Hi, we need a stepper motor linear actuator for our motion range: a NEMA 17 stepper with a push rod that goes in and out without turning. Builders of lab instruments and small packaging machines keep asking for one they can bolt on and wire to the driver they already have. We'll sell it under our own name, about 10,000 a year. It's a mid-priced product: cost matters, but a stalled axis costs us more. Our works is an ordinary small-motor factory with presses, moulding, machining, grinding, winding and assembly, plus the usual casting, extrusion, sintering, sheet metal, circuit board, finishing and catalogue suppliers.

It needs 63.5 mm of stroke and 275 N both ways, held right up to 80 mm/s on 48 V, with 315 N at a crawl. That's 28 kg lifted. Duty is 10 to 20 %, indoors and dry, up to 40 °C. Lost motion on reversal should stay under 0.2 mm. The customer guides the load sideways and fits a brake if it hangs, but the motor must hold it between moves on reduced current.

The front is standard NEMA 17: 42.3 mm square at most, four M3 holes on a 31 mm square, 22 mm pilot. The load screws onto an M4 end with a 5 mm g6 seat, tightened to 1.5 N m with nothing else holding the rod. Drawn in, keep everything within 90 mm ahead of the mounting face. The body can go 55 mm behind it, with another 50 mm free along the centre line. A six-way JST EH plug goes in from the front, and the connector stays within 30 mm of the centre line. At the back, customers may add a through-bore encoder: 10 mm shaft, at least 12 mm of it showing, and two M2.5 holes 19.05 mm apart. Keep it under 500 g.

## Design

The hard requirement is thrust and speed together. Holding 275 N at 80 mm/s means 22 W at the rod, from a 42 mm frame on 48 V. The other load cases are 315 N at a crawl, 1.5 N m on the rod when the customer tightens the load, and the push against the end stops when homing.

**Where the screw goes**

One layout turns the screw and runs a nut ahead of the motor, inside a hollow rod. Ahead of the face that takes about 3.7 mm for a mouth bearing, 64 mm of travel, a 15 mm nut and the 8 mm tip: 90.7 mm, just over the limit, and the rod must be thick enough to swallow the screw. I put the nut inside the rotor instead and let the screw slide through it. Only a short slider then shares the tube with the travel. The tip ends 81.6 mm ahead of the face, and the screw uses the free space behind.

**Lead against torque**

The screw is a 1/4 inch ACME, 5.5 mm in mean diameter. With two starts and a lead of 3.175 mm, its lead angle is 10.4°. Greased acetal on polished steel has a friction of about 0.10, or 5.9° on these flanks. The torque is 275 N x 2.75 mm x tan 16.3° = 0.22 N m, say 0.23 with drag in the guide. Tired grease at 0.15 makes it 0.28.

A 6.35 mm lead would halve the motor's speed but take 0.37 N m on good grease and 0.42 on tired, before drag. That is 1.6 to 1.7 times the torque. Slower running allows more turns, but I don't expect that much from a 30 mm stack. Using the whole 55 mm body would lengthen the stack by 7.6 mm and add about 70 g, which takes my estimate of 450 g over the limit. The finer lead wins.

Its price is speed: 80 / 3.175 = 25.2 turns a second, 1,512 rpm, or 5,040 full steps a second. The phase current then alternates at 1,260 Hz, where an estimated 2.9 mH has a reactance of 23 ohms. Twice the turns would have four times that, and 48 V would drive half the ampere-turns. So each coil has only 20 turns of 0.425 mm wire. The current is 2.1 A rms, 2.97 A peak, just inside the header's 3 A a pin. I estimate 0.31 N m at full speed, a margin of 1.3 on good grease and 1.1 on tired.

**The motor**

It is a hybrid: eight poles with six teeth each, and a rotor of two 50-tooth halves with a 2 mm neodymium ring between them. The air gap is 0.05 mm. Stamping alone won't hold that, so the stator stack is honed to 26 mm and the rotor ground to 25.9 mm on its own journals. A 25.99 mm spigot on each end cap centres the bearings in the honed bore.

Both stacks are 0.5 mm M400-50A sheet from progressive dies, interlocked by half-sheared dimples. The last sheet of each stack is pierced there so the stack ends flat. Two PA6 formers line the slots from either end, and the coils are needle-wound over them. Unfilled nylon is chosen because the liners are under 1 mm thick.

**Thrust through the motor**

A 6800 bearing takes about 208 N of thrust, a quarter of its static rating, which is too little. The 6900, 10 x 22 x 6 mm, takes 318 N on the same rule, which covers the rated 275 N. The 315 N peak and 10 N of spring preload together go 2 % over it. That stays open: the maker must confirm 325 N, or the bearing must grow. A push goes from the shaft's collar through the rear bearing into the rear cap, then through four M3 tie screws to the flange, 69 N each at rated load. A pull goes through the front bearing, a shim and a flattened wave spring into a threaded steel ring in the front cap.

Sixty sheets don't add up to an exact length, so the ring is set in the closed motor: in until the spring lies flat, back 15°, then locked. On a 0.5 mm pitch that leaves 0.02 mm of float. The ring has 0.6 mm of adjustment either way.

The nut is acetal, moulded with its thread into the brass shaft and keyed by eight 3 mm cross holes. Their shear is 275 / 56.5 mm² = 4.9 MPa. The nut lies 12 to 27 mm behind the face, and the screw still fills it at full stroke.

**Keeping the rod from turning**

A square acetal slider, 10.8 mm across, runs in an 11 mm square bore. It is moulded onto a 5 mm square neck of the 7 mm stainless rod, between two shoulders, so neither the 1.5 N m nor the stop force hangs on a pin in the plastic. A slider held by a cross pin would put both on one small hole in plastic. The screw's stem is bonded into the rod, then cross-drilled with it and pinned.

The slider also makes the stops. Drawn in, it meets the threaded ring, which doesn't turn, and the rod stays 1 mm clear of the spinning nut. Fully out, it meets a bush held by a circlip in the tube's mouth. The stops are 64 mm apart, so the rated stroke needn't touch them.

The tube is a 6063 extrusion with the square already in it, turned, broached to size and anodised. Boring a square from solid bar 10,000 times a year makes no sense. It screws into the front cap's collar by M18 x 0.5, the same thread as the ring, and seats on the ring.

**Caps, connector and closing up**

Both caps are die-cast A380, machined only where something fits. At this volume a die pays against milling pockets from bar. The JST header sits on a small board behind the stator and opens forward above the frame. The rear former carries the board on two pegs, which are heat-staked over a moulded housing. Six links of winding wire join the coils and four ends go to the board. No wire moves.

The shaft with its nut gets the rotor halves, is ground, and takes its bearings. The shim goes into the front cap, then the wound stator, the rotor, the rear cap and the tie screws. The rotor is magnetised only then, so it goes in without being pulled at. Ring, rod, tube, bush and circlip follow from the front. With the rod in, 31 mm of screw stands out behind the shaft and can be regreased there.

**Check against the brief**

- Stroke: met, 63.5 mm with 64 mm between stops.
- 275 N at 80 mm/s and 315 N at a crawl, 28 kg lifted: to be tested. On tired grease the estimated torque leaves only a tenth: at the peak, 0.36 N m stands against about 0.32. How fast that can accelerate the load has to be worked out, and the ramp set to suit.
- Duty at 40 °C: to be tested. Copper loss at full current is 2 x 2.1² x 0.82 = 7.2 W cold, so the driver must cut the current between moves. Iron loss at 1,260 Hz is still to be added.
- Holding: the load drives back with 275 x 2.75 x tan 4.5° = 0.06 N m. A third of the current should hold about 0.14; to be tested.
- Lost motion: 0.084 mm in the thread, 0.026 from slider twist and 0.02 in the bearings make 0.13 mm. Met at drawn sizes when new; moulding scatter and wear to be tested.
- NEMA 17 face: met as drawn, 42.3 mm square with a 21.98 mm pilot and the four M3 holes. The square is at its limit, so its tolerance must run downward only.
- Rod end: met, M4 with a 4.99 mm seat. The 1.5 N m is to be tested: it presses the slider's four corners on the tube with 1,500 / (4 x 3.8) = 99 N each. It also pulls the 3.1 mm thread relief with about 1,500 / (0.2 x 4) = 1,875 N, or 248 MPa. Annealed 303 yields near 240, so the bar must be specified cold-drawn.
- Lengths: met, 81.6 of 90 mm ahead, 47.4 of 55 mm of body, and 44.6 of 50 mm for the screw behind it.
- Connector: met, 27.15 of 30 mm from the centre line, plug from the front.
- Encoder: met, 13.5 mm of 10 mm shaft and both M2.5 holes. The screw passes through the encoder's bore.
- Mass: 430 g budgeted, though my piece-by-piece estimate is nearer 450 g. Met either way; to be weighed.
- 10,000 a year at a middle price: tooling suits it; not costed.

Some weak spots remain. The screw runs back without current. At full stroke slider and bush together span only 7.5 mm, so the rod takes no side load. The nut slides at 0.44 m/s under about 2.5 MPa. That is 1.1 MPa m/s, about ten times acetal's usual dry limit. It must never run dry, and its heat and wear on grease must be worked out before release; if they are too high, it needs a bearing-grade plastic. Mounting screws have only 4.7 mm before they meet the tie screws, so the data sheet must limit their reach. The stops are for slow homing at a third of the current, not for catching a falling load. There is no seal, which suits dry rooms only.

design.py (build123d, millimetres) builds the pieces and their assembly, and ends with product, the parts list, where each made piece names the folder of its shop programs. Its other words: bodies: what moves as one, the first standing still; joins: how the copies of a body hold; joints: a tree, each at 0 in the pose drawn; flexible: thin and springy; stops: copies that meet at the end of a range; couples: gears, screws, belts and cables; cables: drawn only; order: each copy with the way it comes from, and how far; show: about six seconds of the product at work; stands: false if it is held, hung or bolted down; mounted: what a wall, door or bench holds; in_place: wound, tied or threaded where it sits; carries: the load of its use; yearly: how many are made in a year; spec: the ratings, loads, sizes and flows of such a product; lead: screwed in along its way; drives: what moves each axis; tools: tool points with their payload. Part 1 of 2:

FILE: design.py
"""Captive stepper linear actuator: NEMA 17 frame, 63.5 mm stroke, 275 N, with a rear shaft for an encoder."""

from math import cos, radians, sin, tan

from build123d import *


# Pieces are built with z along the centre line. Stations (_Z) count rearward from the mounting face.

# Frame, NEMA 17
FRAME = 42.3
CORNER_D = 54
HOLE_SQUARE = 31
TIE_THREAD, TIE_PITCH, MOUNT_SINK_D = 3, 0.5, 3.5
PILOT_D, PILOT_L = 21.98, 7  # NEMA 17 pilot, 22 0/-0.05
FACE_RELIEF_D, FACE_RELIEF_BORE, FACE_RELIEF_DEPTH, FACE_RELIEF_R = 28, 23, 0.3, 0.5  # a shallow ring round the pilot
PILOT_FOOT_Z = 0.1  # the pilot is turned to just below the face
FRONT_CAP_L, REAR_CAP_L = 8.2, 9.2
LUG_H, LUG_BORE = 2, 50.6
NOTCH_W, NOTCH_THROAT_W, NOTCH_STEP_Y = 25.8, 21.8, 19.3
OUTER_DRAFT, INNER_DRAFT = 1, 2
LEAD_IN = 0.3
POCKET_AF, POCKET_CORNER_R, CAST_R = 38.2, 2, 0.8
FRONT_FLOOR, REAR_FLOOR, HUB_D = 2, 1.6, 27
SPIGOT_D, SPIGOT_L, SPIGOT_RELIEF = 25.99, 1.3, 0.3  # a close fit in the honed bore
REAR_HOLE_D, REAR_RELIEF_D, REAR_RELIEF_DEPTH = 11, 16, 0.6
TIE_L, TIE_HEAD_D, TIE_HEAD_H, TIE_HEAD_R, TIE_RECESS, TIE_RECESS_DEPTH = 40, 5.6, 2.4, 1.3, 3, 1.6  # 3.5 mm engage, and 4.7 are left to mount by
TIE_HOLE_D, TIE_SINK_D, TIE_SINK_DEPTH = 3.4, 6.2, 2.7
TIE_BOSS_D, TIE_BOSS_H = 8.2, 4.4
ENCODER_PITCH, ENCODER_THREAD = 19.05, 2.5  # the usual encoder's holes, 2 x M2.5 at 3/4 inch
ENCODER_DRILL_D, ENCODER_DRILL_DEPTH, ENCODER_TAP_DEPTH = 2.05, 3.4, 2.7

# Laminations
SHEET, STATOR_SHEETS = 0.5, 60
STATOR_W, STATOR_CORNER_D, STATOR_BLEND_R = 42, 50.2, 2.5
STATOR_BORE, POLES, POLE_TEETH = 26, 8, 6
SHOE_Y, YOKE_Y, NECK_W, SLOT_MOUTH, SLOT_R = 14.7, 19, 4.4, 1.4, 0.25  # the neck is wider than the pole's teeth together
GAP_W, GAP_DEPTH, GAP_R = 1, 0.6, 0.25  # the gaps between teeth, which leave a tooth 0.39 of its pitch
DIMPLE_D, DIMPLE_H, STATOR_DIMPLE_AT = 1.5, 0.25, (11.6, 18.6)  # half-sheared interlocks
ROTOR_SHEETS, ROTOR_TEETH = 24, 50  # each half; its height is gauged to +0.1/-0.4, with a sheet less where the strip runs thick
ROTOR_BORE, ROTOR_FLATS = 12.5, 11.5  # two flats key each half to the shaft
AIR_GAP = 0.05  # the stator's bore is honed, and the rotor is ground on its shaft
ROTOR_DIMPLES, ROTOR_DIMPLE_R = 5, 9.3
MAGNET_D, MAGNET_BORE, MAGNET_T = 24.5, 12.7, 2

TOOTH_ANGLE = 360 / ROTOR_TEETH
# The teeth stand a quarter pitch off the flats, so two halves that face each other stand half a pitch apart
ROTOR_GAP_ANGLES = [(k + 1 / 4) * TOOTH_ANGLE for k in range(ROTOR_TEETH)]
ROTOR_D = STATOR_BORE - 2 * AIR_GAP
STACK_L = STATOR_SHEETS * SHEET
STACK_END_Z = FRONT_CAP_L + STACK_L
BODY_L = STACK_END_Z + REAR_CAP_L
HALF_L = ROTOR_SHEETS * SHEET
ROTOR_L = 2 * HALF_L + MAGNET_T
ROTOR_Z = FRONT_CAP_L + (STACK_L - ROTOR_L) / 2

# Bearings. Each stands against a shoulder of the shaft: the rear one takes a push, the front one a pull.
BEARING_BORE, BEARING_D, BEARING_W, INNER_RING_D, OUTER_RING_BORE = 10, 22, 6, 13.8, 14.2  # size 6900, good for 318 N of thrust
SEAT_D = 22.01  # H7, a sliding fit for the outer ring
COLLAR_D, COLLAR_L, SEAT_SPARE = 13.6, 1, 0.5  # the shaft's collar behind the rotor, and its seat's spare length ahead of it
SHIM_D, SHIM_BORE, SHIM_T = 21.85, 15, 1  # DIN 988, as a thrust washer on the outer ring
WAVE_D, WAVE_BORE, WAVE_T, WAVES, WAVE_PRELOAD = 17.3, 15, 0.25, 3, 0.3  # 10 N of preload; it springs back from flat
# The bearing ring is set in the closed motor: screwed in until the wave spring lies flat, turned back 15 degrees, and locked
FLOAT, SETTING_ROOM = 0.02, 0.6  # the end float that is left, and the error of the stack that the ring takes up either way
RING_KEY_AF, RING_NOSE_D, RING_NOSE_L = 8, 14.6, 0.5  # a hexagon for the key, and a nose that centres the spring

FRONT_BEARING_Z = ROTOR_Z - SEAT_SPARE - BEARING_W
REAR_BEARING_Z = ROTOR_Z + ROTOR_L + COLLAR_L
REAR_WALL = BODY_L - REAR_BEARING_Z - BEARING_W
SHIM_Z = FRONT_BEARING_Z - SHIM_T
SEAT_FLOOR_Z = SHIM_Z - SETTING_ROOM
SPRING_SEAT_Z = SHIM_Z - WAVE_T - FLOAT

# Formers and coils
MOULD_DRAFT, MOULD_R, LINER_R = 0.5, 0.4, 0.25
LINER_PLAY, LINER_ROOT, LINER_L = 0.02, 1, STACK_L / 2 - 0.4  # the liner's two faces, from the steel of the slot
FLANGE_T, RIM_T, SADDLE_T = 1, 0.9, 0.8
FRONT_FORMER_H, REAR_FORMER_H = 5.5, 6.2
COIL_BUILD, WIRE_D = 2.6, 0.48  # 20 turns of 0.425 mm wire in five layers of four: few turns, so that 48 V drives the current at full speed
FILM_D, FILM_BORE, FILM_T = 34.4, 28.3, 0.25

COIL_IN_Y, COIL_OUT_Y = SHOE_Y + LINER_ROOT, YOKE_Y - LINER_ROOT
CORE_W = NECK_W + 2 * LINER_ROOT

# Connector; lengths count from the stator's rear face
HOUSING_W, HOUSING_TOP_Y, HOUSING_L, HOUSING_WALL, HOUSING_R = 25.2, FRAME / 2 + 6, 7, 0.8, 1.2
CHEEK_Y = STATOR_W / 2 + 1  # the bracket's cheeks leave a notch at each foot of the housing
HEADER_W, HEADER_T, HEADER_H, HEADER_Y = 17.5, 3.8, 6, 22.5  # JST B6B-EH-A
HEADER_WALL, HEADER_FLOOR, HEADER_STEP = 0.7, 1.7, 0.9
PINS, PIN_PITCH, PIN_SQUARE, PIN_H, PIN_Y = 6, 2.5, 0.64, 5.1, HEADER_Y + 2.2
PIN_TAIL = 1.8  # cropped from 3.2 after soldering
HOUSING_FOOT_Y, BRACKET_H, BRACKET_WALL, BRACKET_PLAY = 19.6, 4, 1, 0.1
BOARD_W, BOARD_T, BOARD_LOW_Y, BOARD_TOP_Y, BOARD_R = 21, 1, 16.3, 26.2, 1
PIN_HOLE_D, WIRE_PAD_Y = 0.95, 18.2  # the coil ends are soldered on the back, away from the winding
PEG_X, PEG_Y, PEG_D, PEG_HOLE_D, PEG_BOSS_D = 8, 20, 1.6, 1.8, 3.4
PEG_HEAD_D, PEG_HEAD_H = 2.8, 0.4  # heat-staked over the housing

# Guide tube
STROKE, OVERTRAVEL = 63.5, 0.5  # the stops stand further apart than the rated stroke, by more than the sizes scatter
TUBE_D, TUBE_REACH = 18, 73.6
TUBE_NECK_D, TUBE_NECK_L = 17, 1.5
TUBE_PITCH, TUBE_CHAMFER = 0.5, 0.4  # M18 x 0.5, which the bearing ring shares; the tube is screwed home against the ring
GUIDE_AF, GUIDE_R = 11, 1.5  # the polygon is a square with round corners
MOUTH_D, CLIP_LIP, CLIP_GROOVE_D, CLIP_GROOVE_W = 15, 1.1, 15.7, 1.1  # groove to DIN 472
CLIP_T, CLIP_BORE, CLIP_OFFSET, CLIP_GAP_ANGLE = 1, 12.3, 0.4, 32
CLIP_EYE_D, CLIP_HOLE_D, CLIP_EYE_R, CLIP_EYE_ANGLE, CLIP_TURN = 3.4, 1.7, 5.9, 28, -7
BUSH_D, BUSH_BORE, BUSH_T = 14.9, 7.2, 1.5
BUSH_FLAT = 0.5  # a flat on its rim keeps the gate's scar off the seat

TRAVEL = STROKE + OVERTRAVEL
MOUTH_L = CLIP_LIP + CLIP_GROOVE_W + BUSH_T

# Rod, slider and screw
ROD_D, ROD_L, ROD_EDGE = 7, MOUTH_L + TRAVEL, 0.2
TIP_L, TIP_THREAD, TIP_PITCH, TIP_CHAMFER = 8, 4, 0.7, 0.5
TIP_SEAT_D, TIP_SEAT_L = 4.99, 2  # 5 g6
TIP_RELIEF_D, TIP_RELIEF_L = 3.1, 1.3
SOCKET_D, SOCKET_L, STEM_D, STEM_L = 4.5, 9, 4.48, 8  # the screw's stem is bonded into the rod; then both are drilled together, and pinned
CROSS_PIN_D, CROSS_PIN_L, CROSS_PIN_BORE = 2, 6, 1.2
CENTRE_DEPTH = 1.7  # a 60 degree centre in the stem
SLIDER_PLAY, SLIDER_L, ROD_SQUARE = 0.2, 6, 5  # the slider is moulded onto a square neck of the rod, between two shoulders
FLUTE_R, FLUTE_DEPTH = 2.5, 0.5  # a grease flute along each flat of the slider; the gate's scar lies sunk in one
SCREW_D, SCREW_ROOT_D, SCREW_GROOVE_W, SCREW_L, SCREW_CHAMFER = 6.35, 4.6, 0.6, 81, 1  # ACME 1/4-16
LEAD, STARTS, THREAD_ANGLE = 3.175, 2, 29  # right-handed

PITCH = LEAD / STARTS
HOME_Z = ROD_L - TUBE_REACH  # front of the slider with the rod drawn in
TUBE_END_Z = HOME_Z + SLIDER_L  # the slider then rests on the bearing ring
TUBE_L = TUBE_REACH + TUBE_END_Z
RING_L = SPRING_SEAT_Z - TUBE_END_Z
EXTENDED = 11 * PITCH

# Hollow shaft and nut
SHAFT_D, SHAFT_BORE, SHAFT_END_Z = 10, 8, BODY_L + 13.5  # its rear end takes an encoder
JOURNAL_D, BOND_GAP = 10.01, 0.03  # the bearings are pressed on (k6); the rotor halves slide on and are bonded
NUT_Z, NUT_L, NUT_CLEAR = 12, 15, 1  # with the rod drawn in, its shank stays clear of the nut
NUT_BORE, NUT_ROOT_D, NUT_GROOVE_W = 4.9, 6.5, 0.58  # 0.08 of axial play
KEYS, KEY_D, KEY_SPAN = 4, 3, 8  # two rows of cross holes that the nut's plastic fills, and shrinks tight between
GATE_FLATS = 11.7  # two shallow flats keep the scar of the nut's gate below the rotor's seat

SHAFT_Z = FRONT_BEARING_Z - LEAD_IN
ROTOR_SEAT_D, ROTOR_SEAT_AF = ROTOR_BORE - BOND_GAP, ROTOR_FLATS - BOND_GAP
KEY_ZS = [NUT_Z + (NUT_L + side * KEY_SPAN) / 2 for side in (-1, 1)]
SHANK_L = NUT_Z - NUT_CLEAR - TUBE_END_Z  # the rod behind the slider
ROD_END = ROD_L + SLIDER_L + SHANK_L
PIN_AT = STEM_L / 2  # the cross pin, ahead of the shank's end

TIE_HOLES = [(sx * HOLE_SQUARE / 2, sy * HOLE_SQUARE / 2) for sx, sy in ((1, 1), (-1, 1), (-1, -1), (1, -1))]
ENCODER_HOLES = [(side * ENCODER_PITCH / 2, 0) for side in (1, -1)]
PEGS = [(side * PEG_X, PEG_Y) for side in (1, -1)]
PIN_XS = [(k - (PINS - 1) / 2) * PIN_PITCH for k in range(PINS)]
ON_FLOOR = (Align.CENTER, Align.CENTER, Align.MIN)


def turned(point, angle):
    """A point of the plane, turned about the centre line."""
    c, s = cos(radians(angle)), sin(radians(angle))
    return (point[0] * c - point[1] * s, point[0] * s + point[1] * c)


STATOR_DIMPLES = [turned((side * STATOR_DIMPLE_AT[0], STATOR_DIMPLE_AT[1]), 90 * k) for k in range(4) for side in (1, -1)]
ROTOR_DIMPLE_PLACES = [turned((ROTOR_DIMPLE_R, 0), 360 * k / ROTOR_DIMPLES) for k in range(ROTOR_DIMPLES)]
STATOR_GAP_ANGLES = [360 * p / POLES + (k - (POLE_TEETH - 2) / 2) * TOOTH_ANGLE for p in range(POLES) for k in range(POLE_TEETH - 1)]


def half_section(*points):
    """The sketch of a round feature, from its (radius, z) corners."""
    with BuildSketch(Plane.XZ) as section:
        Polygon(*points, align=None)
    return section.sketch


def band(width, low, top, z=0):
    """A rectangle that is centred across the motor and runs from one height to another."""
    with BuildSketch(Plane.XY.offset(z)) as sketch:
        with Locations((0, (low + top) / 2)):
            Rectangle(width, top - low)
    return sketch.sketch


# End caps: z = 0 is the outer face, and +z points to the stator

def frame_outline():
    with BuildSketch() as outline:
        Rectangle(FRAME, FRAME)
        Circle(CORNER_D / 2, mode=Mode.INTERSECT)
    return outline.sketch


def cap_shell(height, floor, boss_h=0):
    """What both caps share as cast: the drafted outside, the octagonal room for the coil heads, and the hub."""
    with BuildPart() as room:
        with BuildSketch(Plane.XY.offset(floor)) as octagon:
            RegularPolygon(POCKET_AF / 2, POLES, major_radius=False, rotation=180 / POLES)
            fillet(octagon.vertices(), POCKET_CORNER_R)
        extrude(amount=height, taper=-INNER_DRAFT)
        with Locations((0, 0, floor)):
            Cone(HUB_D / 2, HUB_D / 2 - height * tan(radians(INNER_DRAFT)), height, align=ON_FLOOR, mode=Mode.SUBTRACT)
        if boss_h:
            with Locations(*[(x, y, floor) for x, y in TIE_HOLES]):
                Cone(TIE_BOSS_D / 2, TIE_BOSS_D / 2 - (boss_h - floor) * tan(radians(INNER_DRAFT)), boss_h - floor, align=ON_FLOOR, mode=Mode.SUBTRACT)
        fillet(room.edges().group_by(Axis.Z)[0], CAST_R)
    with BuildPart() as shell:
        extrude(frame_outline(), amount=height, taper=OUTER_DRAFT)
        add(room.part, mode=Mode.SUBTRACT)
    return shell.part


def stator_seat(length):
    """What is cut away for the stator: it leaves four corner lugs, and a spigot that centres in the stator's bore."""
    spigot, top, inside = SPIGOT_D / 2, length + SPIGOT_L, POCKET_AF / 2 - 1
    return half_section((0, top), (spigot - LEAD_IN, top), (spigot, top - LEAD_IN), (spigot, length - SPIGOT_RELIEF),
                        (inside, length - SPIGOT_RELIEF), (inside, length), (LUG_BORE / 2, length),
                        (LUG_BORE / 2, length + LUG_H), (0, length + LUG_H))


def face_relief(front):
    """The section of the cast ring round the pilot, which lets the flange seat on its outer part."""
    inner, outer = FACE_RELIEF_BORE / 2, FACE_RELIEF_D / 2
    slope = (FACE_RELIEF_DEPTH - front) * tan(radians(OUTER_DRAFT))
    with BuildSketch(Plane.XZ) as section:
        Polygon((inner - slope, front), (outer + slope, front), (outer, FACE_RELIEF_DEPTH), (inner, FACE_RELIEF_DEPTH), align=None)
        fillet(section.vertices().group_by(Axis.Y)[-1], FACE_RELIEF_R)
    return section.sketch


def make_front_cap():
    top, seat, pilot = FRONT_CAP_L + SPIGOT_L, SEAT_D / 2, PILOT_D / 2
    with BuildPart() as cap:
        add(cap_shell(FRONT_CAP_L + LUG_H, FRONT_FLOOR))
        revolve(stator_seat(FRONT_CAP_L), Axis.Z, mode=Mode.SUBTRACT)
        revolve(face_relief(-PILOT_L), Axis.Z, mode=Mode.SUBTRACT)
        Cylinder((FACE_RELIEF_BORE + FACE_RELIEF_D) / 4, PILOT_FOOT_Z, align=ON_FLOOR, mode=Mode.SUBTRACT)
        revolve(half_section((0, -PILOT_L), (pilot - LEAD_IN, -PILOT_L), (pilot, LEAD_IN - PILOT_L), (pilot, PILOT_FOOT_Z), (0, PILOT_FOOT_Z)), Axis.Z)
        # the thread of tube and bearing ring, and the bearing's seat
        revolve(half_section((0, -PILOT_L), (TUBE_D / 2, -PILOT_L), (TUBE_D / 2, SEAT_FLOOR_Z), (seat, SEAT_FLOOR_Z),
                             (seat, top - LEAD_IN), (seat + LEAD_IN, top), (0, top)), Axis.Z, mode=Mode.SUBTRACT)
        with Locations(*[Pos(x, y) * Rot(180, 0, 0) for x, y in TIE_HOLES]):
            CounterSinkHole(TIE_THREAD / 2, MOUNT_SINK_D / 2, counter_sink_angle=90)
    return cap.part


def rear_cap_shell(height):
    """The rear cap as cast: the shell with a boss under each screw head and the connector's notch."""
    with BuildPart() as shell:
        add(cap_shell(height, REAR_FLOOR, TIE_BOSS_H))
        with BuildSketch(Plane.XY.offset(REAR_FLOOR)) as notch:
            with Locations((0, NOTCH_STEP_Y)):
                Rectangle(NOTCH_W, FRAME / 2, align=(Align.CENTER, Align.MIN))
            with Locations((0, HUB_D / 2 + 2 * CAST_R)):
                Rectangle(NOTCH_THROAT_W, FRAME / 2, align=(Align.CENTER, Align.MIN))
            fillet(notch.vertices(), CAST_R)
        extrude(amount=height, taper=-OUTER_DRAFT, mode=Mode.SUBTRACT)
    return shell.part


def make_rear_cap():
    top, seat = REAR_CAP_L + SPIGOT_L, SEAT_D / 2
    relief_z = REAR_WALL - REAR_RELIEF_DEPTH
    with BuildPart() as cap:
        add(rear_cap_shell(REAR_CAP_L + LUG_H))
        revolve(stator_seat(REAR_CAP_L), Axis.Z, mode=Mode.SUBTRACT)
        # the shaft's hole, a relief that clears the inner ring, and the bearing's seat
        revolve(half_section((0, 0), (REAR_HOLE_D / 2, 0), (REAR_HOLE_D / 2, relief_z), (REAR_RELIEF_D / 2, relief_z),
                             (REAR_RELIEF_D / 2, REAR_WALL), (seat, REAR_WALL), (seat, top - LEAD_IN), (seat + LEAD_IN, top), (0, top)),
                Axis.Z, mode=Mode.SUBTRACT)
        with Locations(*TIE_HOLES):
            Hole(TIE_HOLE_D / 2)
            Cylinder(TIE_SINK_D / 2, TIE_SINK_DEPTH, align=ON_FLOOR, mode=Mode.SUBTRACT)
        with Locations(*ENCODER_HOLES):
            Cylinder(ENCODER_THREAD / 2, ENCODER_TAP_DEPTH, align=ON_FLOOR, mode=Mode.SUBTRACT)
            Cylinder(ENCODER_DRILL_D / 2, ENCODER_DRILL_DEPTH, align=ON_FLOOR, mode=Mode.SUBTRACT)
    return cap.part


# Stator and rotor

def mouth_edge(y):
    """The point at that height of a pole where the slot's mouth, carried on outward, passes it."""
    half = radians(180 / POLES)
    return (y, (y * sin(half) - SLOT_MOUTH / 2) / cos(half))


def slot_wall(inset):
    """The wall of the slot that is centred on +x, inset from the steel: shoe, neck, yoke, neck, shoe."""
    shoe, neck, yoke = SHOE_Y + inset, NECK_W / 2 + inset, YOKE_Y - inset
    side = [turned(p, -180 / POLES) for p in (mouth_edge(shoe), (shoe, neck), (yoke, neck))]
    return [*side, (yoke / cos(radians(180 / POLES)), 0), *[(x, -y) for x, y in reversed(side)]]


def slot_outline():
    """A winding slot with its mouth, which opens into the bore."""
    inside = STATOR_BORE / 2 - GAP_DEPTH
    return [(inside, -SLOT_MOUTH / 2), *slot_wall(0), (inside, SLOT_MOUTH / 2)]


def stator_outline():
    with BuildSketch() as plate:
        Rectangle(STATOR_W, STATOR_W)
        Circle(STATOR_CORNER_D / 2, mode=Mode.INTERSECT)
        fillet(plate.vertices(), STATOR_BLEND_R)
    return plate.sketch


def stator_plate():
    with BuildSketch() as slot:
        Polygon(*slot_outline(), align=None)
        fillet(slot.vertices(), SLOT_R)
    with BuildSketch() as plate:
        add(stator_outline())
        Circle(STATOR_BORE / 2, mode=Mode.SUBTRACT)
        with PolarLocations(0, POLES, start_angle=180 / POLES):
            add(slot.sketch, mode=Mode.SUBTRACT)
        with Locations(*[Rot(0, 0, angle) * Pos(STATOR_BORE / 2, 0) for angle in STATOR_GAP_ANGLES]):
            RectangleRounded(2 * GAP_DEPTH, GAP_W, GAP_R, mode=Mode.SUBTRACT)
        with Locations(*TIE_HOLES):
            Circle(TIE_HOLE_D / 2, mode=Mode.SUBTRACT)
    return plate.sketch


def rotor_bore():
    with BuildSketch() as bore:
        Circle(ROTOR_BORE / 2)
        Rectangle(2 * ROTOR_BORE, ROTOR_FLATS, mode=Mode.INTERSECT)
        fillet(bore.vertices(), SLOT_R)
    return bore.sketch


def rotor_plate():
    with BuildSketch() as plate:
        Circle(ROTOR_D / 2)
        add(rotor_bore(), mode=Mode.SUBTRACT)
        with PolarLocations(ROTOR_D / 2, ROTOR_TEETH, start_angle=ROTOR_GAP_ANGLES[0]):
            RectangleRounded(2 * GAP_DEPTH, GAP_W, GAP_R, mode=Mode.SUBTRACT)
    return plate.sketch


def lamination(plate, dimples, pierced):
    """Each dimple is a peg above and a pit below. The last sheet of a stack has holes there, so that the stack ends flat."""
    with BuildPart() as sheet:
        extrude(plate, amount=SHEET)
        with Locations(*dimples):
            Cylinder(DIMPLE_D / 2, SHEET if pierced else DIMPLE_H, align=ON_FLOOR, mode=Mode.SUBTRACT)
        if not pierced:
            with Locations(*[(x, y, SHEET) for x, y in dimples]):
                Cylinder(DIMPLE_D / 2, DIMPLE_H, align=ON_FLOOR)
    return sheet.part


def make_stator_lamination():
    return lamination(stator_plate(), STATOR_DIMPLES, pierced=False)


def make_stator_end_lamination():
    return lamination(stator_plate(), STATOR_DIMPLES, pierced=True)


def make_rotor_lamination():
    return lamination(rotor_plate(), ROTOR_DIMPLE_PLACES, pierced=False)


def make_rotor_end_lamination():
    return lamination(rotor_plate(), ROTOR_DIMPLE_PLACES, pierced=True)


# Formers: z = 0 lies on the stator's face, and the slot liners point to -z

def former(height):
    with BuildSketch() as liner:
        Polygon(*slot_wall(LINER_PLAY), *reversed(slot_wall(LINER_ROOT)), align=None)
        fillet(liner.vertices(), LINER_R)
    with BuildSketch() as flange:
        ends = [mouth_edge(COIL_IN_Y - FLANGE_T), mouth_edge(COIL_IN_Y)]
        Polygon(*[(x, -y) for x, y in ends], *reversed(ends), align=None)
    with BuildPart() as saddle:
        with Locations(((COIL_IN_Y + COIL_OUT_Y) / 2, 0)):
            Box(COIL_OUT_Y - COIL_IN_Y + FLANGE_T, CORE_W, SADDLE_T, align=ON_FLOOR)
        fillet(saddle.edges().filter_by(Axis.X).group_by(Axis.Z)[-1], MOULD_R)
    with BuildPart() as body:
        with BuildSketch():
            RegularPolygon(COIL_OUT_Y + RIM_T, POLES, major_radius=False, rotation=180 / POLES)
        extrude(amount=height, taper=MOULD_DRAFT)
        with BuildSketch():
            RegularPolygon(COIL_OUT_Y, POLES, major_radius=False, rotation=180 / POLES)
        extrude(amount=height, taper=-MOULD_DRAFT, mode=Mode.SUBTRACT)
        # on each pole, a flange as wide as the coil, which leaves the needle its lane, and a saddle that the wire is wound over
        with BuildSketch():
            with PolarLocations(0, POLES):
                add(flange.sketch)
        extrude(amount=height, taper=MOULD_DRAFT)
        with PolarLocations(0, POLES):
            add(saddle.part)
        with BuildSketch():
            with PolarLocations(0, POLES, start_angle=180 / POLES):
                add(liner.sketch)
        extrude(amount=LINER_L, dir=(0, 0, -1), taper=MOULD_DRAFT)
    return body.part


def make_front_former():
    return former(FRONT_FORMER_H)


def rear_former_body(peg_top):
    """The rear former with plain pegs that reach to that height."""
    inside_w = HOUSING_W - 2 * (HOUSING_WALL + BRACKET_PLAY)
    sill_top, post_top = HEADER_Y - BRACKET_PLAY, HOUSING_TOP_Y - HOUSING_WALL - BRACKET_PLAY
    window = HEADER_W + 2 * BRACKET_PLAY
    with BuildPart() as body:
        add(former(REAR_FORMER_H))
        # the rim is lower under the board and under the cap's screw bosses
        with BuildSketch(Plane.XY.offset(BRACKET_H)):
            with Locations(*[Rot(0, 0, angle) * Pos(COIL_OUT_Y, 0) for angle in (45, 90, 135, 225, 315)]):
                Rectangle(3 * RIM_T, 2 * (COIL_OUT_Y + RIM_T) * tan(radians(180 / POLES)) + RIM_T)
        extrude(amount=REAR_FORMER_H, mode=Mode.SUBTRACT)
        # the bracket: a web out to the sill, and a post on each side of the header
        with BuildSketch() as web:
            add(band(inside_w, CHEEK_Y, post_top))
            fillet(web.vertices(), MOULD_R)
            add(band(BOARD_W, COIL_OUT_Y + RIM_T / 2, sill_top))
            add(band(window, sill_top, post_top), mode=Mode.SUBTRACT)
        extrude(amount=BRACKET_WALL)
        with BuildSketch(Plane.XY.offset(BRACKET_WALL)):
            add(band(window + 2 * BRACKET_WALL, sill_top - BRACKET_WALL, post_top))
            add(band(window, sill_top, post_top), mode=Mode.SUBTRACT)
            with Locations(*PEGS):
                Rectangle(PEG_D + BRACKET_WALL / 2, 2 * (PEG_Y - COIL_OUT_Y - RIM_T / 2))
        extrude(amount=BRACKET_H - BRACKET_WALL)
        with Locations(*[(x, y, BRACKET_H) for x, y in PEGS]):
            Cylinder(PEG_D / 2, peg_top - BRACKET_H, align=ON_FLOOR)
    return body.part


def make_rear_former():
    with BuildPart() as body:
        add(rear_former_body(HOUSING_L))
        with Locations(*[(x, y, HOUSING_L) for x, y in PEGS]):
            Cylinder(PEG_HEAD_D / 2, PEG_HEAD_H, align=ON_FLOOR)
    return body.part


def make_coil():
    """The winding of the pole on +x, about the middle of the stack."""
    core_l = STACK_L + 2 * SADDLE_T
    with BuildPart() as coil:
        with BuildSketch(Plane.YZ.offset(COIL_IN_Y)):
            RectangleRounded(CORE_W + 2 * COIL_BUILD, core_l + 2 * COIL_BUILD, COIL_BUILD)
            RectangleRounded(CORE_W, core_l, MOULD_R, mode=Mode.SUBTRACT)
        extrude(amount=COIL_OUT_Y - COIL_IN_Y)
        fillet(coil.faces().filter_by(Axis.X).edges(), LINER_R)
    return coil.part


def housing_room(low):
    """The inside of the connector housing, which is open to the front and below."""
    with BuildPart() as room:
        extrude(band(HOUSING_W - 2 * HOUSING_WALL, low, HOUSING_TOP_Y - HOUSING_WALL), amount=HOUSING_L - HOUSING_WALL, taper=MOULD_DRAFT)
        fillet([edge for edge in room.edges() if edge.center().Z > 1 and edge.center().Y > low + 1], MOULD_R)
    return room.part


def make_connector_housing():
    back_z, board_z = HOUSING_L - HOUSING_WALL, BRACKET_H + BOARD_T
    with BuildPart() as housing:
        with BuildSketch() as outside:
            add(band(HOUSING_W, HOUSING_FOOT_Y, HOUSING_TOP_Y))
            fillet(outside.vertices().group_by(Axis.Y)[-1], HOUSING_R)
        extrude(amount=HOUSING_L, taper=MOULD_DRAFT)
        fillet(housing.edges().group_by(Axis.Z)[-1].filter_by_position(Axis.Y, HOUSING_FOOT_Y + 1, HOUSING_TOP_Y), HOUSING_WALL)
        fillet(housing.edges().group_by(Axis.Z)[0].filter_by_position(Axis.Y, HOUSING_FOOT_Y + 1, HOUSING_TOP_Y), MOULD_R)
        add(housing_room(BOARD_LOW_Y), mode=Mode.SUBTRACT)
        # a tongue that covers the coil ends, and two bosses that hold the board down on its pegs
        extrude(band(BOARD_W, BOARD_LOW_Y, PEG_Y + PEG_BOSS_D, back_z), amount=HOUSING_WALL)
        with Locations(*[(x, y, board_z) for x, y in PEGS]):
            Cylinder(PEG_BOSS_D / 2, back_z - board_z, align=ON_FLOOR)
            Cylinder(PEG_HOLE_D / 2, HOUSING_L - board_z, align=ON_FLOOR, mode=Mode.SUBTRACT)
    return housing.part


def make_board():
    with BuildPart() as board:
        with BuildSketch() as outline:
            add(band(BOARD_W, BOARD_LOW_Y, BOARD_TOP_Y))
            fillet(outline.vertices(), BOARD_R)
            with Locations(*PEGS):
                Circle(PEG_HOLE_D / 2, mode=Mode.SUBTRACT)
            with Locations(*[(x, PIN_Y) for x in PIN_XS]):
                Circle(PIN_HOLE_D / 2, mode=Mode.SUBTRACT)
        extrude(amount=BOARD_T)
    return board.part


def make_header():
    """JST B6B-EH-A, for an EHR-6 plug: a floor, one long wall and two stepped ends."""
    top = HEADER_Y + HEADER_T
    with BuildPart() as header:
        extrude(band(HEADER_W, HEADER_Y, top), amount=HEADER_H)
        extrude(band(HEADER_W - 2 * HEADER_WALL, HEADER_Y, top - HEADER_WALL, HEADER_FLOOR), amount=HEADER_H, mode=Mode.SUBTRACT)
        extrude(band(HEADER_W, HEADER_Y, PIN_Y, HEADER_H - HEADER_STEP), amount=HEADER_STEP, mode=Mode.SUBTRACT)
        with Locations(*[(x, PIN_Y) for x in PIN_XS]):
            Box(PIN_SQUARE, PIN_SQUARE, HEADER_FLOOR, align=ON_FLOOR, mode=Mode.SUBTRACT)
    return header.part


def make_header_pin():
    with BuildPart() as pin:
        with Locations((0, 0, -PIN_TAIL)):
            Box(PIN_SQUARE, PIN_SQUARE, PIN_TAIL + PIN_H, align=ON_FLOOR)
        chamfer(pin.edges().group_by(Axis.Z)[-1], PIN_SQUARE / 4)
    return pin.part


def ring(outside, bore, height, edge=0):
    with BuildPart() as body:
        with BuildSketch():
            Circle(outside / 2)
            Circle(bore / 2, mode=Mode.SUBTRACT)
        extrude(amount=height)
        if edge:
            chamfer(body.edges().filter_by(GeomType.CIRCLE), edge)
    return body.part


def make_insulating_film():
    return ring(FILM_D, FILM_BORE, FILM_T)


# Shaft, nut and screw

def shaft_body():
    """The hollow shaft before its cross holes: front journal, rotor seat with its flats, collar, rear journal."""
    r, journal, seat, collar, bore = SHAFT_D / 2, JOURNAL_D / 2, ROTOR_SEAT_D / 2, COLLAR_D / 2, SHAFT_BORE / 2
    seat_z, collar_z, journal_end = ROTOR_Z - SEAT_SPARE, ROTOR_Z + ROTOR_L, REAR_BEARING_Z + BEARING_W
    with BuildPart() as shaft:
        revolve(half_section((bore, SHAFT_Z), (journal - LEAD_IN, SHAFT_Z), (journal, FRONT_BEARING_Z), (journal, seat_z),
                             (seat - LEAD_IN, seat_z), (seat, seat_z + LEAD_IN), (seat, collar_z), (collar, collar_z), (collar, REAR_BEARING_Z),
                             (journal, REAR_BEARING_Z), (journal, journal_end), (r, journal_end + 1),
                             (r, SHAFT_END_Z - LEAD_IN), (r - LEAD_IN, SHAFT_END_Z), (bore, SHAFT_END_Z)), Axis.Z)
        with BuildSketch():
            Circle(COLLAR_D)
            Rectangle(GATE_FLATS, ROTOR_SEAT_AF, mode=Mode.SUBTRACT)
        extrude(amount=collar_z, mode=Mode.SUBTRACT)
    return shaft.part


def key_places(z=0):
    """The axes of the cross holes, from the centre line outward, for a piece whose origin is at that station."""
    return [Pos(0, 0, key_z - z) * Rot(0, 0, 360 * k / KEYS) * Rot(0, 90, 0) for key_z in KEY_ZS for k in range(KEYS)]


def make_hollow_shaft():
    with BuildPart() as shaft:
        add(shaft_body())
        with Locations(*key_places()):
            Cylinder(KEY_D / 2, COLLAR_D, align=ON_FLOOR, mode=Mode.SUBTRACT)
    return shaft.part


def thread_grooves(root_r, open_r, root_w, start, end):
    """The ACME grooves of all starts, one turn at a time; one of them crosses +x at z = start."""
    open_w = root_w + 2 * abs(open_r - root_r) * tan(radians(THREAD_ANGLE / 2))
    section = half_section((root_r, -root_w / 2), (open_r, -open_w / 2), (open_r, open_w / 2), (root_r, root_w / 2))
    with BuildPart() as turn:
        sweep(section, path=Edge.make_helix(LEAD, LEAD, root_r), is_frenet=True)
    return [Pos(0, 0, start + k * LEAD) * Rot(0, 0, 360 * s / STARTS) * turn.part for k in range(int((end - start) / LEAD) + 1) for s in range(STARTS)]


def nut_body():
    """The nut as it fills the shaft's bore and cross holes, without its own bore; z = 0 is its front face."""
    with BuildPart() as nut:
        with Locations(*key_places(NUT_Z)):
            Cylinder(KEY_D / 2, COLLAR_D, align=ON_FLOOR)
        Box(GATE_FLATS, ROTOR_SEAT_AF, NUT_L, align=ON_FLOOR, mode=Mode.INTERSECT)
        Cylinder(SHAFT_BORE / 2, NUT_L, align=ON_FLOOR, rotation=(0, 0, 45))
    return nut.part


def nut_bore():
    """The nut's bore, countersunk past the thread's root at both ends."""
    bore, mouth = NUT_BORE / 2, NUT_ROOT_D / 2 + ROD_EDGE / 2
    return half_section((0, 0), (mouth, 0), (bore, mouth - bore), (bore, NUT_L - mouth + bore), (mouth, NUT_L), (0, NUT_L))


def nut_grooves():
    return thread_grooves(NUT_ROOT_D / 2, NUT_BORE / 2 - 0.1, NUT_GROOVE_W, -NUT_CLEAR - PITCH / 2, NUT_L + PITCH)


def make_nut():
    """Moulded into the shaft, round a threaded core that is screwed out afterwards."""
    bore, grooves = nut_bore(), nut_grooves()
    with BuildPart() as nut:
        add(nut_body())
        revolve(bore, Axis.Z, mode=Mode.SUBTRACT)
        add(grooves, mode=Mode.SUBTRACT)
    return nut.part


def make_lead_screw():
    """z = 0 is where the thread starts, against the rod's shank."""
    r, stem = SCREW_D / 2, STEM_D / 2
    grooves = thread_grooves(SCREW_ROOT_D / 2, r + 0.1, SCREW_GROOVE_W, -PITCH, SCREW_L + PITCH)
    with BuildPart() as screw:
        revolve(half_section((0, CENTRE_DEPTH - STEM_L), (CENTRE_DEPTH * tan(radians(30)), -STEM_L), (stem - LEAD_IN, -STEM_L), (stem, LEAD_IN - STEM_L),
                             (stem, 0), (r, 0), (r, SCREW_L - SCREW_CHAMFER), (r - SCREW_CHAMFER, SCREW_L), (0, SCREW_L)), Axis.Z)
        add(grooves, mode=Mode.SUBTRACT)
        with Locations(Pos(0, 0, -PIN_AT) * Rot(90, 0, 0)):
            Cylinder(CROSS_PIN_D / 2, SCREW_D, mode=Mode.SUBTRACT)
    return screw.part


def make_push_rod():
    """z = 0 is the shoulder that the load is screwed against, with 1.5 N m."""
    r, seat, tip, socket = ROD_D / 2, TIP_SEAT_D / 2, TIP_THREAD / 2, SOCKET_D / 2
    relief_z, end, edge = -TIP_SEAT_L - TIP_RELIEF_L, ROD_END, ROD_EDGE
    with BuildPart() as rod:
        revolve(half_section((0, -TIP_L), (tip - TIP_CHAMFER, -TIP_L), (tip, TIP_CHAMFER - TIP_L), (tip, relief_z), (TIP_RELIEF_D / 2, relief_z),
                             (TIP_RELIEF_D / 2, -TIP_SEAT_L), (seat - edge, -TIP_SEAT_L), (seat, edge - TIP_SEAT_L), (seat, 0),
                             (r - edge, 0), (r, edge), (r, end - LEAD_IN), (r - LEAD_IN, end), (0, end)), Axis.Z)
        # the square neck under the slider
        with BuildSketch(Plane.XY.offset(ROD_L)):
            Circle(ROD_D)
            Rectangle(ROD_SQUARE, ROD_SQUARE, mode=Mode.SUBTRACT)
        extrude(amount=SLIDER_L, mode=Mode.SUBTRACT)
        # the socket, with a 60 degree centre at its mouth and the drill's point at its floor
        revolve(half_section((0, end), (socket + edge, end), (socket, end - edge / tan(radians(30))), (socket, end - SOCKET_L),
                             (0, end - SOCKET_L - socket / tan(radians(59)))), Axis.Z, mode=Mode.SUBTRACT)
        with Locations(Pos(0, 0, end - PIN_AT) * Rot(90, 0, 0)):
            Cylinder(CROSS_PIN_D / 2, 2 * ROD_D, mode=Mode.SUBTRACT)
    return rod.part


def make_slider():
    across = GUIDE_AF - SLIDER_PLAY
    with BuildPart() as slider:
        with BuildSketch():
            RectangleRounded(across, across, GUIDE_R)
        extrude(amount=SLIDER_L)
        chamfer(slider.edges().filter_by(Plane.XY), LEAD_IN)
        with BuildSketch():
            with PolarLocations(across / 2 - FLUTE_DEPTH + FLUTE_R, 4):
                Circle(FLUTE_R)
        extrude(amount=SLIDER_L, mode=Mode.SUBTRACT)
        with BuildSketch():
            Rectangle(ROD_SQUARE, ROD_SQUARE)
            Circle(ROD_D / 2, mode=Mode.INTERSECT)
        extrude(amount=SLIDER_L, mode=Mode.SUBTRACT)
    return slider.part


def make_bearing_ring():
    """z = 0 is the face that the tube is screwed against, and that stops the slider."""
    r, nose = TUBE_D / 2, RING_NOSE_D / 2
    with BuildPart() as body:
        revolve(half_section((0, 0), (r - LEAD_IN, 0), (r, LEAD_IN), (r, RING_L - LEAD_IN), (r - LEAD_IN, RING_L),
                             (nose, RING_L), (nose, RING_L + RING_NOSE_L), (0, RING_L + RING_NOSE_L)), Axis.Z)
        with BuildSketch():
            RegularPolygon(RING_KEY_AF / 2, 6, major_radius=False)
        extrude(amount=RING_L + RING_NOSE_L, mode=Mode.SUBTRACT)
        Cone(RING_KEY_AF / 2 + LEAD_IN, 0, RING_KEY_AF / 2 + LEAD_IN, align=ON_FLOOR, mode=Mode.SUBTRACT)
    return body.part


# Guide

def make_guide_tube():
    """z = 0 is the mouth."""
    r, mouth, groove, neck = TUBE_D / 2, MOUTH_D / 2, CLIP_GROOVE_D / 2, TUBE_NECK_D / 2
    collar_z, groove_end = TUBE_REACH - PILOT_L, CLIP_LIP + CLIP_GROOVE_W
    with BuildPart() as tube:
        revolve(half_section((mouth + LEAD_IN, 0), (r - LEAD_IN, 0), (r, LEAD_IN), (r, collar_z - TUBE_NECK_L), (neck, collar_z - TUBE_NECK_L), (neck, collar_z),
                             (r, collar_z), (r, TUBE_L - TUBE_CHAMFER), (r - TUBE_CHAMFER, TUBE_L), (0, TUBE_L), (0, MOUTH_L), (mouth, MOUTH_L),
                             (mouth, groove_end), (groove, groove_end), (groove, CLIP_LIP), (mouth, CLIP_LIP), (mouth, LEAD_IN)), Axis.Z)
        with BuildSketch():
            RectangleRounded(GUIDE_AF, GUIDE_AF, GUIDE_R)
        extrude(amount=TUBE_L, mode=Mode.SUBTRACT)
    return tube.part


def make_front_bush():
    with BuildPart() as bush:
        add(ring(BUSH_D, BUSH_BORE, BUSH_T))
        chamfer(bush.edges().group_by(Axis.Z)[-1], LEAD_IN)
        split(bisect_by=Plane.YZ.offset(BUSH_D / 2 - BUSH_FLAT), keep=Keep.BOTTOM)
    return bush.part


# Standard parts

def make_circlip():
    """DIN 472 15 x 1 as it sits in its groove, open toward -y."""
    eyes = [turned((0, -CLIP_EYE_R), side * CLIP_EYE_ANGLE) for side in (1, -1)]
    with BuildPart() as clip:
        with BuildSketch():
            Circle(CLIP_GROOVE_D / 2)
            with Locations((0, -CLIP_OFFSET)):
                Circle(CLIP_BORE / 2, mode=Mode.SUBTRACT)
            Polygon((0, 0), *[turned((0, -CLIP_GROOVE_D), side * CLIP_GAP_ANGLE / 2) for side in (-1, 1)], align=None, mode=Mode.SUBTRACT)
            with Locations(*eyes):
                Circle(CLIP_EYE_D / 2)
                Circle(CLIP_HOLE_D / 2, mode=Mode.SUBTRACT)
        extrude(amount=CLIP_T)
    return clip.part


def make_wave_spring():
    """Drawn a little higher than its gap, so that it presses."""
    rise = FLOAT + WAVE_PRELOAD
    rims = [Edge.make_spline([(*turned((d / 2, 0), a), rise * (1 - cos(radians(WAVES * a))) / 2) for a in range(0, 360, 10)], periodic=True, parameters=list(range(37)))
            for d in (WAVE_BORE, WAVE_D)]
    with BuildPart() as spring:
        add(Solid.extrude(Face.make_surface_from_curves(*rims), (0, 0, WAVE_T)))
    return spring.part


def make_tie_screw():
    """A pan head to ISO 7045, on a longer shank than the standard lists."""
    r, head_r, head_h, recess = TIE_THREAD / 2, TIE_HEAD_D / 2, TIE_HEAD_H, TIE_RECESS
    with BuildPart() as screw:
        revolve(half_section((0, -TIE_L), (r - LEAD_IN, -TIE_L), (r, LEAD_IN - TIE_L), (r, 0), (head_r, 0), (head_r, head_h), (0, head_h)), Axis.Z)
        fillet(screw.edges().group_by(Axis.Z)[-1], TIE_HEAD_R)
        with BuildSketch(Plane.XY.offset(head_h)):
            Rectangle(recess, recess / 4)
            Rectangle(recess / 4, recess)
        extrude(amount=-TIE_RECESS_DEPTH, taper=10, mode=Mode.SUBTRACT)
    return screw.part


def make_cross_pin():
    return ring(CROSS_PIN_D, CROSS_PIN_BORE, CROSS_PIN_L, edge=0.1)


def make_magnet():
    return ring(MAGNET_D, MAGNET_BORE, MAGNET_T)


def make_shim():
    return ring(SHIM_D, SHIM_BORE, SHIM_T)


def make_inner_ring():
    return ring(INNER_RING_D, BEARING_BORE, BEARING_W, edge=LEAD_IN)


def make_outer_ring():
    return ring(BEARING_D, OUTER_RING_BORE, BEARING_W, edge=LEAD_IN)


# The centre line runs along x, with the rod toward -x and the connector on top
AXIS_H = FRAME / 2
MOTOR = Location(Plane((0, 0, AXIS_H), x_dir=(0, 1, 0), z_dir=(1, 0, 0)))
SLIDER_Z = HOME_Z - EXTENDED
STEM_Z = SLIDER_Z + SLIDER_L + SHANK_L
BOARD_Z = STACK_END_Z + BRACKET_H
MAGNET_Z = ROTOR_Z + HALF_L


def rearward(z, angle=0):
    return MOTOR * Pos(0, 0, z) * Rot(0, 0, angle)


def forward(z):
    return MOTOR * Pos(0, 0, z) * Rot(0, 180, 0)

if __name__ == "__main__":
    stator_sheet, rotor_sheet, rotor_end_sheet = make_stator_lamination(), make_rotor_lamination(), make_rotor_end_lamination()
    coil, tie_screw, header_pin = make_coil(), make_tie_screw(), make_header_pin()
    inner_ring, outer_ring = make_inner_ring(), make_outer_ring()
    assembly = Compound(children=[
        rearward(0) * make_front_cap(),  # Front cap-1
        forward(BODY_L) * make_rear_cap(),  # Rear cap-1
        *[rearward(FRONT_CAP_L + k * SHEET) * stator_sheet for k in range(STATOR_SHEETS - 1)],  # Stator lamination
        rearward(STACK_END_Z - SHEET) * make_stator_end_lamination(),  # Stator end lamination-1
        forward(FRONT_CAP_L) * make_front_former(),  # Front former-1
        rearward(STACK_END_Z) * make_rear_former(),  # Rear former-1
        *[rearward(FRONT_CAP_L + STACK_L / 2, 360 * k / POLES) * coil for k in range(POLES)],  # Coil
        forward(BOARD_Z + BOARD_T) * make_board(),  # Board-1
        forward(BOARD_Z) * make_header(),  # Header-1
        *[forward(BOARD_Z) * Pos(x, PIN_Y) * header_pin for x in PIN_XS],  # Header pin
        rearward(STACK_END_Z) * make_connector_housing(),  # Connector housing-1
        forward(BODY_L - REAR_FLOOR) * make_insulating_film(),  # Insulating film-1
        *[rearward(BODY_L - TIE_SINK_DEPTH) * Pos(x, y) * tie_screw for x, y in TIE_HOLES],  # Tie screw
        rearward(TUBE_END_Z) * make_bearing_ring(),  # Bearing ring-1
        rearward(SPRING_SEAT_Z - WAVE_PRELOAD / 2) * make_wave_spring(),  # Wave spring-1
        forward(FRONT_BEARING_Z) * make_shim(),  # Shim-1
        *[rearward(z) * outer_ring for z in (FRONT_BEARING_Z, REAR_BEARING_Z)],  # Outer ring
        *[rearward(z) * inner_ring for z in (FRONT_BEARING_Z, REAR_BEARING_Z)],  # Inner ring
        rearward(0) * make_hollow_shaft(),  # Hollow shaft-1
        rearward(NUT_Z) * make_nut(),  # Nut-1
        *[forward(MAGNET_Z - k * SHEET) * rotor_sheet for k in range(ROTOR_SHEETS - 1)],  # Rotor lamination
        forward(ROTOR_Z + SHEET) * rotor_end_sheet,  # Rotor end lamination-1
        rearward(MAGNET_Z) * make_magnet(),  # Magnet-1
        *[rearward(MAGNET_Z + MAGNET_T + k * SHEET) * rotor_sheet for k in range(ROTOR_SHEETS - 1)],  # Rotor lamination
        rearward(ROTOR_Z + ROTOR_L - SHEET) * rotor_end_sheet,  # Rotor end lamination-2
        rearward(STEM_Z) * make_lead_screw(),  # Lead screw-1
        rearward(SLIDER_Z - ROD_L) * make_push_rod(),  # Push rod-1
        rearward(SLIDER_Z) * make_slider(),  # Slider-1
        rearward(STEM_Z - PIN_AT) * Pos(0, CROSS_PIN_L / 2) * Rot(90, 0, 0) * make_cross_pin(),  # Cross pin-1
        rearward(-TUBE_REACH) * make_guide_tube(),  # Guide tube-1
        rearward(MOUTH_L - BUSH_T - TUBE_REACH) * make_front_bush(),  # Front bush-1
        rearward(MOUTH_L - BUSH_T - CLIP_T - TUBE_REACH, CLIP_TURN) * make_circlip(),  # Circlip-1
    ])


def copies(name, first, last):
    return [f"{name}-{k}" for k in range(first, last + 1)]


def spot(x, y, z):
    """A point of the motor, in the product's frame."""
    return [z, x, AXIS_H + y]


def stacked(sheets, way):
    return [{"put": [sheets[0]]}, *[{"put": [sheet], "from": way, "travel": 5} for sheet in sheets[1:]]]


FRONT, REAR, UP, GATE_SIDE = [-1, 0, 0], [1, 0, 0], [0, 0, 1], [0, 1, 0]
STATOR_STACK = [*copies("Stator lamination", 1, STATOR_SHEETS - 1), "Stator end lamination-1"]
FRONT_HALF = [*copies("Rotor lamination", 1, ROTOR_SHEETS - 1), "Rotor end lamination-1"]
REAR_HALF = [*copies("Rotor lamination", ROTOR_SHEETS, 2 * ROTOR_SHEETS - 2), "Rotor end lamination-2"]
COILS, HEADER_PINS, TIE_SCREWS = copies("Coil", 1, POLES), copies("Header pin", 1, PINS), copies("Tie screw", 1, 4)
DRAWN_IN = OVERTRAVEL / 2 - EXTENDED  # where the working stroke starts, clear of the stop
THRUST, PEAK_THRUST, SPEED, TORQUE_AT_SPEED = 275, 315, 80, 310  # N, N, mm/s, N mm
GREASE = "synthetic grease with PTFE, NLGI 2, -40 to 150 C"

# The winding wire lies on the rear coil heads; each phase has its own radius there
WIRE_Z = STACK_END_Z + SADDLE_T + COIL_BUILD + WIRE_D / 2
SOLDER_Z = BOARD_Z + BOARD_T + WIRE_D / 2
PHASE_A_R, PHASE_B_R = 17.2, 16.7
RISER_X, RISER_Y = -PIN_XS[2], (COIL_IN_Y + BOARD_LOW_Y) / 2  # the top coil's lead rises between flange and board


def round_former(radius, angle, way, z=WIRE_Z):
    """A point of a wire that runs round the rear former; way is 1 or -1, with or against the angle."""
    x, y = turned((0, way), angle)
    return ["frame", spot(*turned((radius, 0), angle), z), [0, x, y]]


def wire(*points):
    return {"d": WIRE_D, "finish": "copper", "through": list(points)}


def link(radius, start):
    """From one coil to the next of its phase, a quarter turn on."""
    return wire(*[round_former(radius, start + angle, 1) for angle in (7, 25, 45, 65, 83)])


def pad(pin, heading):
    """Where a coil end is soldered, on the back of the board."""
    return ["frame", spot(-PIN_XS[pin - 1], WIRE_PAD_Y, SOLDER_Z), [0, *turned((1, 0), heading)]]


product = {
    "name": "Captive stepper linear actuator, NEMA 17",
    "yearly": 10000,
    "pieces": {
        "Front cap": {"folder": "front_cap", "material": "aluminium A380", "finish": "aluminium",
                      "threads": [{"male": False, "d": TUBE_D, "pitch": TUBE_PITCH, "from": [0, 0, -PILOT_L], "to": [0, 0, SEAT_FLOOR_Z]}]},
        "Rear cap": {"folder": "rear_cap", "material": "aluminium A380", "finish": "#26262b paint"},
        "Stator lamination": {"folder": "stator_lamination", "material": "electrical steel M400-50A", "finish": "blackened steel"},
        "Stator end lamination": {"folder": "stator_end_lamination", "material": "electrical steel M400-50A", "finish": "blackened steel"},
        "Front former": {"folder": "front_former", "material": "PA6 V0", "finish": "#eeeee4 plastic"},
        "Rear former": {"folder": "rear_former", "material": "PA6 V0", "finish": "#eeeee4 plastic"},
        # only the wire is bought: each coil is needle-wound in place, bonded by a pulse of current, and drawn as one solid
        "Coil": {"bought": "self-bonding enamelled copper wire 0.425 mm, class F, 20 turns, 2.1 A", "material": "copper", "finish": "copper", "grams": 2.3},
        "Board": {"folder": "board", "material": "FR4", "finish": "green plastic"},
        "Header": {"bought": "JST B6B-EH-A header, 3 A 250 V", "material": "PA6", "finish": "white plastic", "grams": 0.25},
        "Header pin": {"bought": "JST B6B-EH-A header, 3 A 250 V", "material": "brass", "finish": "tin", "grams": 0.03},
        "Connector housing": {"folder": "connector_housing", "material": "PBT-GF30 V0", "finish": "#eeeee4 plastic"},
        "Insulating film": {"folder": "insulating_film", "material": "PET", "finish": "clear"},
        "Tie screw": {"bought": f"cross-recess pan head screw M{TIE_THREAD} x {TIE_L}, extra long", "material": "steel", "finish": "zinc steel", "grams": 2.2,
                      "threads": [{"male": True, "d": TIE_THREAD, "pitch": TIE_PITCH, "from": [0, 0, 0], "to": [0, 0, -TIE_L]}]},
        "Wave spring": {"bought": "wave spring washer 15 x 17.3 x 0.25, three waves", "material": "spring steel", "finish": "blackened steel", "grams": 0.12, "flexible": True},
        "Shim": {"bought": "DIN 988 shim ring 15 x 22 x 1", "material": "spring steel", "finish": "steel", "grams": 1.55},
        "Bearing ring": {"folder": "bearing_ring", "material": "free-cutting steel 11SMnPb30", "finish": "blackened steel",
                         "threads": [{"male": True, "d": TUBE_D, "pitch": TUBE_PITCH, "from": [0, 0, RING_L], "to": [0, 0, 0]}]},
        "Outer ring": {"bought": "BEARING 6900"},
        "Inner ring": {"bought": "BEARING 6900"},
        "Hollow shaft": {"folder": "hollow_shaft", "material": "brass C360", "finish": "brass"},
        "Nut": {"folder": "nut", "material": "acetal (POM)", "finish": "black plastic", "lubricant": GREASE},
        "Rotor lamination": {"folder": "rotor_lamination", "material": "electrical steel M400-50A", "finish": "steel"},
        "Rotor end lamination": {"folder": "rotor_end_lamination", "material": "electrical steel M400-50A", "finish": "steel"},
        "Magnet": {"bought": "ring magnet NdFeB N42SH 24.5 x 12.7 x 2, axially oriented", "material": "NdFeB", "finish": "dark grey", "grams": 5.2},
        "Lead screw": {"folder": "lead_screw", "material": "stainless steel 303", "finish": "stainless steel"},
        "Push rod": {"folder": "push_rod", "material": "stainless steel 303", "finish": "stainless steel"},
        "Slider": {"folder": "slider", "material": "acetal (POM)", "finish": "black plastic", "lubricant": GREASE},
        "Cross pin": {"bought": "ISO 8752 spring pin 2 x 6", "material": "spring steel", "finish": "steel", "grams": 0.09},
        "Guide tube": {"folder": "guide_tube", "material": "aluminium 6063-T6", "finish": "aluminium",
                       "threads": [{"male": True, "d": TUBE_D, "pitch": TUBE_PITCH, "from": [0, 0, TUBE_L], "to": [0, 0, TUBE_REACH - PILOT_L]}]},
        "Front bush": {"folder": "front_bush", "material": "acetal (POM)", "finish": "black plastic"},
        "Circlip": {"bought": "DIN 472 circlip 15 x 1", "material": "spring steel", "finish": "blackened steel", "grams": 0.55, "flexible": True},
    },
    "bodies": {
        "frame": ["Front cap-1"],
        "rotor": ["Hollow shaft-1", "Nut-1", *FRONT_HALF, *REAR_HALF, "Magnet-1", "Inner ring-1", "Inner ring-2"],
        "rod": ["Push rod-1", "Lead screw-1", "Slider-1", "Cross pin-1"],
    },
    "joins": [
        # interlocked in the die: each sheet's pegs are pushed into the pits of the next
        *[[a, b, "crimp"] for stack in (STATOR_STACK, FRONT_HALF, REAR_HALF) for a, b in zip(stack, stack[1:])],
        *[[coil, end, "tie"] for coil in COILS for end in ("Front former-1", "Rear former-1")],
        *[[pin, "Board-1", "solder"] for pin in HEADER_PINS],
        ["Rear former-1", "Connector housing-1", "stake"],
        ["Nut-1", "Hollow shaft-1", "overmould"], ["Slider-1", "Push rod-1", "overmould"],
        *[[sheet, "Hollow shaft-1", "glue"] for sheet in FRONT_HALF + REAR_HALF],
        ["Magnet-1", FRONT_HALF[0], "glue"], ["Magnet-1", REAR_HALF[0], "glue"],
        ["Inner ring-1", "Hollow shaft-1", "press"], ["Inner ring-2", "Hollow shaft-1", "press"],
        ["Lead screw-1", "Push rod-1", "glue"], ["Cross pin-1", "Lead screw-1", "press"], ["Cross pin-1", "Push rod-1", "press"],
        ["Circlip-1", "Guide tube-1", "snap"],
        # thread locker keeps the ring's setting, and holds the tube against the screw's torque and the tie screws against shaking
        *[[screwed, "Front cap-1", "glue"] for screwed in ("Bearing ring-1", "Guide tube-1", *TIE_SCREWS)],
    ],
    "joints": [
        {"name": "stroke", "type": "slide", "on": "frame", "moves": "rod", "at": spot(0, 0, SLIDER_Z), "axis": FRONT, "range": [-EXTENDED, TRAVEL - EXTENDED]},
        {"name": "rotor", "type": "hinge", "on": "frame", "moves": "rotor", "at": spot(0, 0, MAGNET_Z), "axis": REAR},
    ],
    "couples": [{"follows": "rotor", "drive": "stroke", "ratio": 360 / LEAD, "between": ["Nut-1", "Lead screw-1"], "starts": STARTS}],
    "stops": [
        {"joint": "stroke", "at": TRAVEL - EXTENDED, "between": ["Slider-1", "Front bush-1"]},
        {"joint": "stroke", "at": -EXTENDED, "between": ["Slider-1", "Bearing ring-1"]},
    ],
    # The rated thrust holds up to full speed on 48 V, at 10 to 20 % duty, with screw and guide greased. The peak is for a crawl.
    # There is no brake: the load runs back when the current is off, so a host that lifts brings its own.
    "drives": [{"joint": "stroke", "by": [STATOR_STACK[STATOR_SHEETS // 2 - 2], FRONT_HALF[0]], "rated": THRUST, "peak": PEAK_THRUST, "speed": SPEED, "brake": False}],
    "tools": [{"on": "Push rod-1", "at": spot(0, 0, SLIDER_Z - ROD_L), "payload_kg": 28}],
    # Supply: the host's two-phase chopper driver, 48 V (24 V for half the speed), 2.1 A rms and 2.97 A peak a phase, through the header (3 A a pin).
    # Between moves and for homing the driver cuts the current to a third, which holds the rated load and spares the stops, the header and the nut.
    # Phase A: pin 3, coils 3, 5, 7, 1, pin 2.  Phase B: pin 5, coils 4, 6, 8, 2, pin 4.  Pins 1 and 6 are spare.
    # The coils of a phase are wound left and right in turn, so that opposite poles are alike.
    # There is no brake, sensor or encoder; the host's stop button cuts the driver.
    "cables": [
        wire(*[["frame", spot(RISER_X, RISER_Y, z), REAR] for z in (WIRE_Z - WIRE_D / 2, SOLDER_Z - WIRE_D)],
             ["frame", spot(RISER_X, PHASE_B_R, SOLDER_Z + WIRE_D), UP], pad(3, 90)),
        *[link(PHASE_A_R, start) for start in (90, 180, 270)],
        wire(*[round_former(PHASE_A_R, angle, 1) for angle in (7, 22, 37)], round_former(PHASE_A_R, 60, 1, SOLDER_Z), pad(2, 140)),
        wire(round_former(PHASE_B_R, 128, -1), round_former(PHASE_B_R, 112, -1, SOLDER_Z), pad(5, 80)),
        *[link(PHASE_B_R, start) for start in (135, 225, 315)],
        wire(round_former(PHASE_B_R, 52, 1), *[round_former(PHASE_B_R, angle, 1, SOLDER_Z) for angle in (70, 87)], pad(4, 115)),
    ],
